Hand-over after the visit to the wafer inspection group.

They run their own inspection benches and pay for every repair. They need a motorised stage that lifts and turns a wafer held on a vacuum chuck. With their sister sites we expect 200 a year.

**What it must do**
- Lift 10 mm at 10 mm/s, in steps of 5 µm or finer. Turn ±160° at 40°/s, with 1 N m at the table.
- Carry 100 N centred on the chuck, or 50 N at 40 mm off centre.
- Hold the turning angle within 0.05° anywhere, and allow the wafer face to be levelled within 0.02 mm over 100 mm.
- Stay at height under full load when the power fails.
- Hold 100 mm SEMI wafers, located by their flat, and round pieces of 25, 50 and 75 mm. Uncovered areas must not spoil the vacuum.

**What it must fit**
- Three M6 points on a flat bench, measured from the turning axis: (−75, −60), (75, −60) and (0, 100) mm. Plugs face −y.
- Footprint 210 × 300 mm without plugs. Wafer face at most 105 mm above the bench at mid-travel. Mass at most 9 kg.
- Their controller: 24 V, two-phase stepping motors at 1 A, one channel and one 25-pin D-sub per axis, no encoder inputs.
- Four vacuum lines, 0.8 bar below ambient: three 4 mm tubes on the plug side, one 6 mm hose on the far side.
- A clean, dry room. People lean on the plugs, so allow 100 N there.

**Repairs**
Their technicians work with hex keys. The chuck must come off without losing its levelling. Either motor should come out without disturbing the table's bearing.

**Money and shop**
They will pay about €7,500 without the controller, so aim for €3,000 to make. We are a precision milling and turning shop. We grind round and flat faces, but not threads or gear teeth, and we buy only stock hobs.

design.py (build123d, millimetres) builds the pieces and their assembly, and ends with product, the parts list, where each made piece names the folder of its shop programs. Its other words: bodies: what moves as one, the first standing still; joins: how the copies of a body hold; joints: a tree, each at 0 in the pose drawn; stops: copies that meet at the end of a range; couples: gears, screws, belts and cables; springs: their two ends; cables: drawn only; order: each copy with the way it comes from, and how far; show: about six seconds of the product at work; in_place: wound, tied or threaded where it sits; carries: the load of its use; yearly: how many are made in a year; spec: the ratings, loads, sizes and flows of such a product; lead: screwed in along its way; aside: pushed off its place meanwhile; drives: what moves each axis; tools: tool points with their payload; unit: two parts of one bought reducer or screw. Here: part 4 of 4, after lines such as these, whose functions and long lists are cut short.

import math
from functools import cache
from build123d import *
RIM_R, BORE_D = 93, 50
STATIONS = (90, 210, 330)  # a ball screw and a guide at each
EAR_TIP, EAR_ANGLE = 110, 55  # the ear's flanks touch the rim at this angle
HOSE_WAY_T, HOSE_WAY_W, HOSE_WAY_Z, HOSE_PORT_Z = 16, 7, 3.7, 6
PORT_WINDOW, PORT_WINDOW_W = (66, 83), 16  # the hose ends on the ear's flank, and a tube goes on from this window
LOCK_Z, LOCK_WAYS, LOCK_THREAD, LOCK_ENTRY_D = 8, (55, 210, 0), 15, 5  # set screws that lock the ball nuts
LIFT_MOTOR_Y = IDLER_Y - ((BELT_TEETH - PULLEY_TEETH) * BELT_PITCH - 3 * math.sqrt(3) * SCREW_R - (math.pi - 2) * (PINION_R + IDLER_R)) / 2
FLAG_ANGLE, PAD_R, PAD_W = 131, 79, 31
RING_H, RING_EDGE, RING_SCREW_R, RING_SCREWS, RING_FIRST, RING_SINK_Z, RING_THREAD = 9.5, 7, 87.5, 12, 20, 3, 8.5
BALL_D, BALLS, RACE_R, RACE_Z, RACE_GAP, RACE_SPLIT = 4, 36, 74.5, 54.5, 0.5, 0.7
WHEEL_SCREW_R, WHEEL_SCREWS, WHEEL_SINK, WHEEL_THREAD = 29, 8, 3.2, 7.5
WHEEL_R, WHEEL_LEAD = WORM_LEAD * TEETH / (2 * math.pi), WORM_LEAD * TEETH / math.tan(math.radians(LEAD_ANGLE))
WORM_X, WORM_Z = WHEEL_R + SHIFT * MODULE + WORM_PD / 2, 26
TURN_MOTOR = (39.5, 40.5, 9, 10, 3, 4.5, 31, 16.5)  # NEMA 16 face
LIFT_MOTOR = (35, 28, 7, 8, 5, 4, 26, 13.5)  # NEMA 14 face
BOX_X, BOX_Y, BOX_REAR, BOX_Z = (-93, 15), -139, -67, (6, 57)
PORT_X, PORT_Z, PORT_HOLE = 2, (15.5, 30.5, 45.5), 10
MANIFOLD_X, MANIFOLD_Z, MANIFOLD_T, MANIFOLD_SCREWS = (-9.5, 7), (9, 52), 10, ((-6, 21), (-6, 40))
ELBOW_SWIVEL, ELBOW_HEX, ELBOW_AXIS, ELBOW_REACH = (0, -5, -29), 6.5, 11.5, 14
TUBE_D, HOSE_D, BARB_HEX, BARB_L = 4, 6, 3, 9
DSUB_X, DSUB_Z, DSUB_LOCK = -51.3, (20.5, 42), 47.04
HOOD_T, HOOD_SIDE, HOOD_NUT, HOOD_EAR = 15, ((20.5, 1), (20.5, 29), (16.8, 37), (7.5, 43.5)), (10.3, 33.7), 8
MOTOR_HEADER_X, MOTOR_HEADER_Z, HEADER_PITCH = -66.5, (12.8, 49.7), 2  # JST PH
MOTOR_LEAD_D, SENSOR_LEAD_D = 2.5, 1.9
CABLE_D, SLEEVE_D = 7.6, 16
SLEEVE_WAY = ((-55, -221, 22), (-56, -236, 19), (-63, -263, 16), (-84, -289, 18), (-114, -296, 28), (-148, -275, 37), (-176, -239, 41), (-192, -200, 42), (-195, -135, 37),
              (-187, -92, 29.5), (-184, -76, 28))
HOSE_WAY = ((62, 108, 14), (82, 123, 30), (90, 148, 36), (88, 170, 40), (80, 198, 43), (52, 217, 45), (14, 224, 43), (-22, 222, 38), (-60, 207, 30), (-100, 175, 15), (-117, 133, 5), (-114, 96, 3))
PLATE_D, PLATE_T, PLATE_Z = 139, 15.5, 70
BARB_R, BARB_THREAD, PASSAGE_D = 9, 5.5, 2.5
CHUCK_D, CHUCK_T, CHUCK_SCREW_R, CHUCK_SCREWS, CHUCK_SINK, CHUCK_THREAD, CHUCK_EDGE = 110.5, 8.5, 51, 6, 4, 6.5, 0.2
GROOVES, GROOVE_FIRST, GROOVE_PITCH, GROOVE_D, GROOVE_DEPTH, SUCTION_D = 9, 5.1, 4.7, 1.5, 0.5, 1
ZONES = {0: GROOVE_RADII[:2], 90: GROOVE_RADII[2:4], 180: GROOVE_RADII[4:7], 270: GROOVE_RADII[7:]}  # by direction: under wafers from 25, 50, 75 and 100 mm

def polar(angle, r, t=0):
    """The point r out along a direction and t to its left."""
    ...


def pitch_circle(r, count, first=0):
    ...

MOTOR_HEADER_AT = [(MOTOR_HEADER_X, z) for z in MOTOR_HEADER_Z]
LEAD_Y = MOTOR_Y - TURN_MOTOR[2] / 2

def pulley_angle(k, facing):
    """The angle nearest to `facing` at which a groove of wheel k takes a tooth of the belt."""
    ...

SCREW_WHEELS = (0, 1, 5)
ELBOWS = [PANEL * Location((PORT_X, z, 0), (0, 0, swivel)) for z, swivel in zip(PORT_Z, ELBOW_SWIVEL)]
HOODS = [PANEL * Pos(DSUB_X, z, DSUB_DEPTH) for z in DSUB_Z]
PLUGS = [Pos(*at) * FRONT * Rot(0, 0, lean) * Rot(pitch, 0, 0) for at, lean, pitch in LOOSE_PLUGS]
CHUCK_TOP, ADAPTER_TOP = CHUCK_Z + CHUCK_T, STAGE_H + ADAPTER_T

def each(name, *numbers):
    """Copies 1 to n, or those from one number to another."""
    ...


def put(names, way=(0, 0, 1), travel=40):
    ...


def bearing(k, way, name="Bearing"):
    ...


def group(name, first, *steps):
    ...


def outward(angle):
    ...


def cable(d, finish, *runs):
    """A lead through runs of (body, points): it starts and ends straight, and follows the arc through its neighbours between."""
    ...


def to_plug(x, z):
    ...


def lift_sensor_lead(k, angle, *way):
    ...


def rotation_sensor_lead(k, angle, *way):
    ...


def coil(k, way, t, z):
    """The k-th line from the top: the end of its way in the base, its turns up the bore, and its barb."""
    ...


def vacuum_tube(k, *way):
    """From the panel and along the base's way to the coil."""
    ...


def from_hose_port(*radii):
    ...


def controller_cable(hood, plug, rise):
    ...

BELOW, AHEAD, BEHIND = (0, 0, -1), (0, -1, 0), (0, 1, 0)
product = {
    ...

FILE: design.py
    # Supply, all from the controller outside, which also holds the drivers and the stop button that cuts them:
    #   24 V chopper drives, 1 A a phase: lift motor by the lower D-sub, rotation motor by the upper one; pins 1 to 8, two a wire, then a 4-core lead from the board
    #   5 V, 0.12 A, pin 21, returns 14, 16 and 22: six slotted sensors of 15 mA, and an identity memory for each axis (pins 11, 12)
    #   inputs, pulled up on the board so that a broken lead stops the axis: origin pin 13, limits pins 17 and 18; each sensor has a 3-core lead with a plug of its own
    "cables": [
        cable(MOTOR_LEAD_D, "black plastic", ("lift", (-48, LIFT_MOTOR_Y + LIFT_MOTOR[0] / 2, 12), (-48, -90.5, 12), (-50.7, -84, 12), (-57.2, -81.3, 12), (-63.8, -84, 12),
                                              (MOTOR_HEADER_X, -91, 12), *to_plug(*MOTOR_HEADER_AT[0]))),
        cable(MOTOR_LEAD_D, "black plastic", ("lift", (WORM_X - TURN_MOTOR[0] / 2, LEAD_Y, WORM_Z), (13, LEAD_Y, WORM_Z), (12, LEAD_Y, WORM_Z), (0, -104, 21.5), (-14, -97, 19), (-26, -87, 19), (-55, -87, 19),
                                              (MOTOR_HEADER_X, -98, 22), (MOTOR_HEADER_X, -108, 35), (MOTOR_HEADER_X, -114.5, 45.5), *to_plug(*MOTOR_HEADER_AT[1]))),
        lift_sensor_lead(0, 30, (-30, 36, 26.5)),
        lift_sensor_lead(1, 270, (-36, 30, 25)),
        lift_sensor_lead(2, 150, (-43, 24, 27.5)),
        rotation_sensor_lead(0, 150, (-23.5, -42.5, 24)),
        rotation_sensor_lead(1, 270, (-16, -48.5, 24.5)),
        rotation_sensor_lead(2, 30, (-10, -46, 24.3)),
        vacuum_tube(0, (1.5, -113, 43), (-2.5, -105, 33.5), (-7.5, -92, 18)),
        vacuum_tube(1, (0, -105, 27), (-3, -88, 13)),
        vacuum_tube(2, (1, -95, 12)),
        cable(TUBE_D, "blue plastic", from_hose_port(PORT_WINDOW[1] - BARB_L), *coil(3, EAR_ANGLE + 360, HOSE_WAY_T, HOSE_PORT_Z)),
        cable(HOSE_D, "black plastic", from_hose_port(RIM_R + BARB_L, RIM_R + BARB_L + 1), ("base", *HOSE_WAY)),
        *[controller_cable(hood, plug, side * CABLE_D / 2) for hood, plug, side in zip(HOODS, PLUGS, (-1, 1))],
        cable(SLEEVE_D, "black fabric", ("base", *SLEEVE_WAY[1:-1])),
        *[cable(SLEEVE_D + 1, "dark grey rubber", ("base", *ends)) for ends in (SLEEVE_WAY[:2], SLEEVE_WAY[-2:])],  # shrink tubes
    ],
    "order": [
        {"put": ["Base-1"]},
        put(each("Foot bush", 3)),
        *[put(f"{kind} flag-1", outward(FLAG_ANGLE)) for kind in ("Lower", "Origin", "Upper")],
        put(each("Flag screw", 6), outward(FLAG_ANGLE)),
        put(each("Stop nut", 3)),
        {"put": ["Barb-8"], "path": [[*polar(EAR_ANGLE, -5), 0], [0, 0, 30]]},
        put("Hose barb-1", outward(EAR_ANGLE)),
        put("Tube guard-1"),  # over the coiled tubes, which are laid in first
        put(each("Guard screw", 4)),
        group("worm drive", "Worm carrier-1", put("Worm-1", AHEAD, 120), bearing(1, AHEAD), bearing(2, BEHIND), put("Bearing retainer-4", AHEAD), put("Bearing retainer-5", BEHIND)),
        group("rotation motor", ["Rotation motor caps-1", "Rotation motor stator-1", "Rotation motor rotor-1"], put("Motor bracket-1", BEHIND), put(each("Rotation motor screw", 4), BEHIND, 60),
              put("Coupling-1", BEHIND), put("Coupling set screw-1", BELOW)),
        group("lift motor", ["Lift motor caps-1", "Lift motor stator-1", "Lift motor rotor-1"], put("Motor pulley-1"), put("Motor pulley set screw-1", outward(pulley_angle(3, 270))),
              put("Deck-1"), put(each("Lift motor screw", 4))),
        *[group(f"screw {k}", [f"Ball screw-{k}", f"Ball nut-{k}"], put(f"Nut holder-{k}", BELOW)) for k in (1, 2, 3)],
        group("body", "Lift body-1",
              put([*each("Cover pin", 6), *each("Ring dowel", 2)]),
              put(each("Carrier dowel", 2), BELOW),
              *[bearing(k, BELOW, "Thrust bearing") for k in (1, 2, 3)],
              put(each("Bearing retainer", 3), BELOW),
              *[put(f"@screw {k}", BELOW, 60) for k in (1, 2, 3)],
              put(each("Pulley", 3)),
              put(each("Spindle nut", 3)),
              *[put(f"Pulley set screw-{n}", outward(pulley_angle(k, a + 180)), 20) for n, (k, a) in enumerate(zip(SCREW_WHEELS, STATIONS), 1)],
              put(each("Idler pin", 2)), bearing(3, (0, 0, 1)), bearing(4, (0, 0, 1)),
              put(each("Lift sensor", 3), BELOW), put(each("Lift sensor screw", 3), BELOW),
              put(each("Rotation sensor", 3)), put(each("Rotation sensor screw", 3)),
              put(each("Lead clip", 3), BELOW), put(each("Clip screw", 3), BELOW),
              put("@worm drive", BELOW), put(each("Carrier screw", 2), BELOW), put("Shoulder screw-1", BELOW),
              put("Spring block-1", BELOW), put(each("Block screw", 2), BELOW),
              put("Preload spring-1", (1, 0, 0), 80), put("Spring screw-1", (1, 0, 0), 80),  # left slack until the main bearing is set, then run in with the lift raised
              put("@rotation motor", AHEAD, 60), put(each("Motor bracket screw", 2), BELOW), put("Coupling set screw-2", BELOW),
              put("@lift motor", travel=60), put(each("Deck screw", 2))),
        put("@body", travel=60),
        put(each("Holder screw", 6), BELOW),  # drawn tight once the guides are on, with the lift at its lower stop
        *[put(f"Nut lock screw-{k}", outward(way)) for k, way in enumerate(LOCK_WAYS, 1)],  # only nipped
        *[group(f"guide {k}", [f"Rail-{k}", f"Carriage-{k}"], put(f"Guide post-{k}", outward(a)),
                *[{**put(f"Rail screw-{2 * k - n}", outward(a + 180)), "aside": {f"Carriage-{k}": [0, 0, shift]}} for n, shift in ((1, 5.7), (0, -5.7))],
                put(f"Guide bracket-{k}", outward(a + 180)), put(each("Carriage screw", 4 * k - 3, 4 * k), outward(a + 180))) for k, a in enumerate(STATIONS, 1)],
        *[put(f"@guide {k}", travel=60) for k in (1, 2, 3)],
        put(each("Post screw", 6), BELOW),
        put(each("Bracket screw", 6)),
        put(each("Stop screw", 3), travel=60),
        {"put": ["Belt-1"], "in_place": "threaded"},  # it is endless: laid over the pulleys from above, then over the idlers, and the motor is drawn back
        put(each("Pulley cover", 3)),  # after each screw has been turned in its pulley to the same height, and nuts and set screws are tight
        put("Outer ring-1"),
        put(each("Ring screw", RING_SCREWS)),
        group("rotor", "Worm wheel-1", put("Wheel dowel-1"), put("Rotor-1"), put(each("Wheel screw", WHEEL_SCREWS))),
        # The teeth slide into the worm along their helix, and the rotor rests in the well until the balls lift it; the preload is set with the ring bolted down
        {**put("@rotor"), "lead": round(WHEEL_LEAD), "at": [0, 0, WORM_Z]},
        *[{"put": [f"Ball-{k}"], "path": [[x, y, 2.2], [0, 0, 15]]} for k, (x, y) in enumerate(pitch_circle(2.2, BALLS), 1)],
        put("Ball cage-1"),
        put("Preload ring-1"),
        put(each("Panel upright", 2), AHEAD),
        put(each("Upright screw", 2), AHEAD),
        group("board", "Board-1", put(each("D-sub", 2), AHEAD), put([*each("Motor header", 2), *each("Sensor header", 6)], BEHIND)),
        group("panel", "Panel-1", put("@board", BEHIND), put(each("Jack post", 4), AHEAD), put("Vacuum block-1", BEHIND), put(each("Panel screw", 5, 6), AHEAD), put(each("Barb", 3), BEHIND),
              put([*each("Motor plug", 2), *each("Sensor plug", 6)], BEHIND)),
        put("@panel", AHEAD),
        put(each("Panel screw", 4), AHEAD),
        *[put([f"Elbow stud-{k}", f"Elbow body-{k}", f"Elbow collar-{k}"], AHEAD) for k in (1, 2, 3)],
        put(each("Standoff", 3)),
        group("cover", "Box cover-1", put("Grommet-1", BELOW)),  # the grommet is on the motor's lead, and goes up the notch with it
        put("@cover", travel=70),
        put(each("Cover screw", 3)),
        group("adapter", "Adapter-1", put(each("Plate dowel", 2))),
        put("@adapter"),
        put(each("Adapter screw", 6)),
        group("plate", "Levelling plate-1", put(each("Barb", 4, 7), BELOW), put(each("Chuck dowel", 2)), put(each("Adjuster", 3))),
        put("@plate"),  # the coil is drawn up through the bore and pushed on its barbs first
        put(each("Wave washer", 6)),
        put(each("Pull screw", 6)),
        *[put([f"Adjuster lock screw-{k}", f"Lock screw tip-{k}"], outward(a)) for k, a in enumerate(STATIONS, 1)],
        put("O-ring-1"),
        group("chuck", "Chuck-1", put(each("Wafer pin", 3))),
        put("@chuck"),
        put(each("Chuck screw", CHUCK_SCREWS)),
        *[put([f"Cable hood-{k}", *each("Hood screw", 2 * k - 1, 2 * k)], AHEAD) for k in (1, 2)],
        *[put(name, travel=80) for name in each("Controller plug", 2)],
    ],
    "show": [{"move": {"lift": -5}, "seconds": 0.6}, {"move": {"lift": 5}, "seconds": 1}, {"move": {"rotation": 160}, "seconds": 1.5},
             {"move": {"rotation": -160, "lift": -5}, "seconds": 2.4}, {"move": {"rotation": 0, "lift": 0}, "seconds": 1.3}],
    "spec": {"grams": 7900, "volts": 24,
             "flows": [*[{"of": "air", "bar": 1, "in": [*polar(a, BARB_R), PLATE_Z - BARB_L + 1], "out": [*polar(a, radii[-1]), CHUCK_TOP - 1.5], "bore": SUCTION_D} for a, radii in ZONES.items()],
                       *[{"of": "air", "bar": 1, "in": [round(v, 2) for v in (elbow * Pos(ELBOW_REACH, 0, ELBOW_AXIS)).position], "out": [PORT_X, BOX_Y + MANIFOLD_T + BARB_L - 1, z], "bore": 1.8}
                         for elbow, z in zip(ELBOWS, PORT_Z)],
                       {"of": "air", "bar": 1, "in": list(from_hose_port(RIM_R + BARB_L - 1)[1]), "out": list(from_hose_port(PORT_WINDOW[1] - BARB_L + 1)[1]), "bore": 1.8}],
             "loads": [{"on": "Chuck-1", "newtons": 50, "way": [0, 0, -1], "at": [40, 0, CHUCK_TOP]}, {"joint": "rotation", "newton_metres": 1},
                       {"on": "Cable hood-2", "newtons": 100, "way": [0, 0, -1], "at": [DSUB_X, BOX_Y - 30, DSUB_Z[1] + HOOD_T / 2]}]},  # a hand that leans on the plugs
}
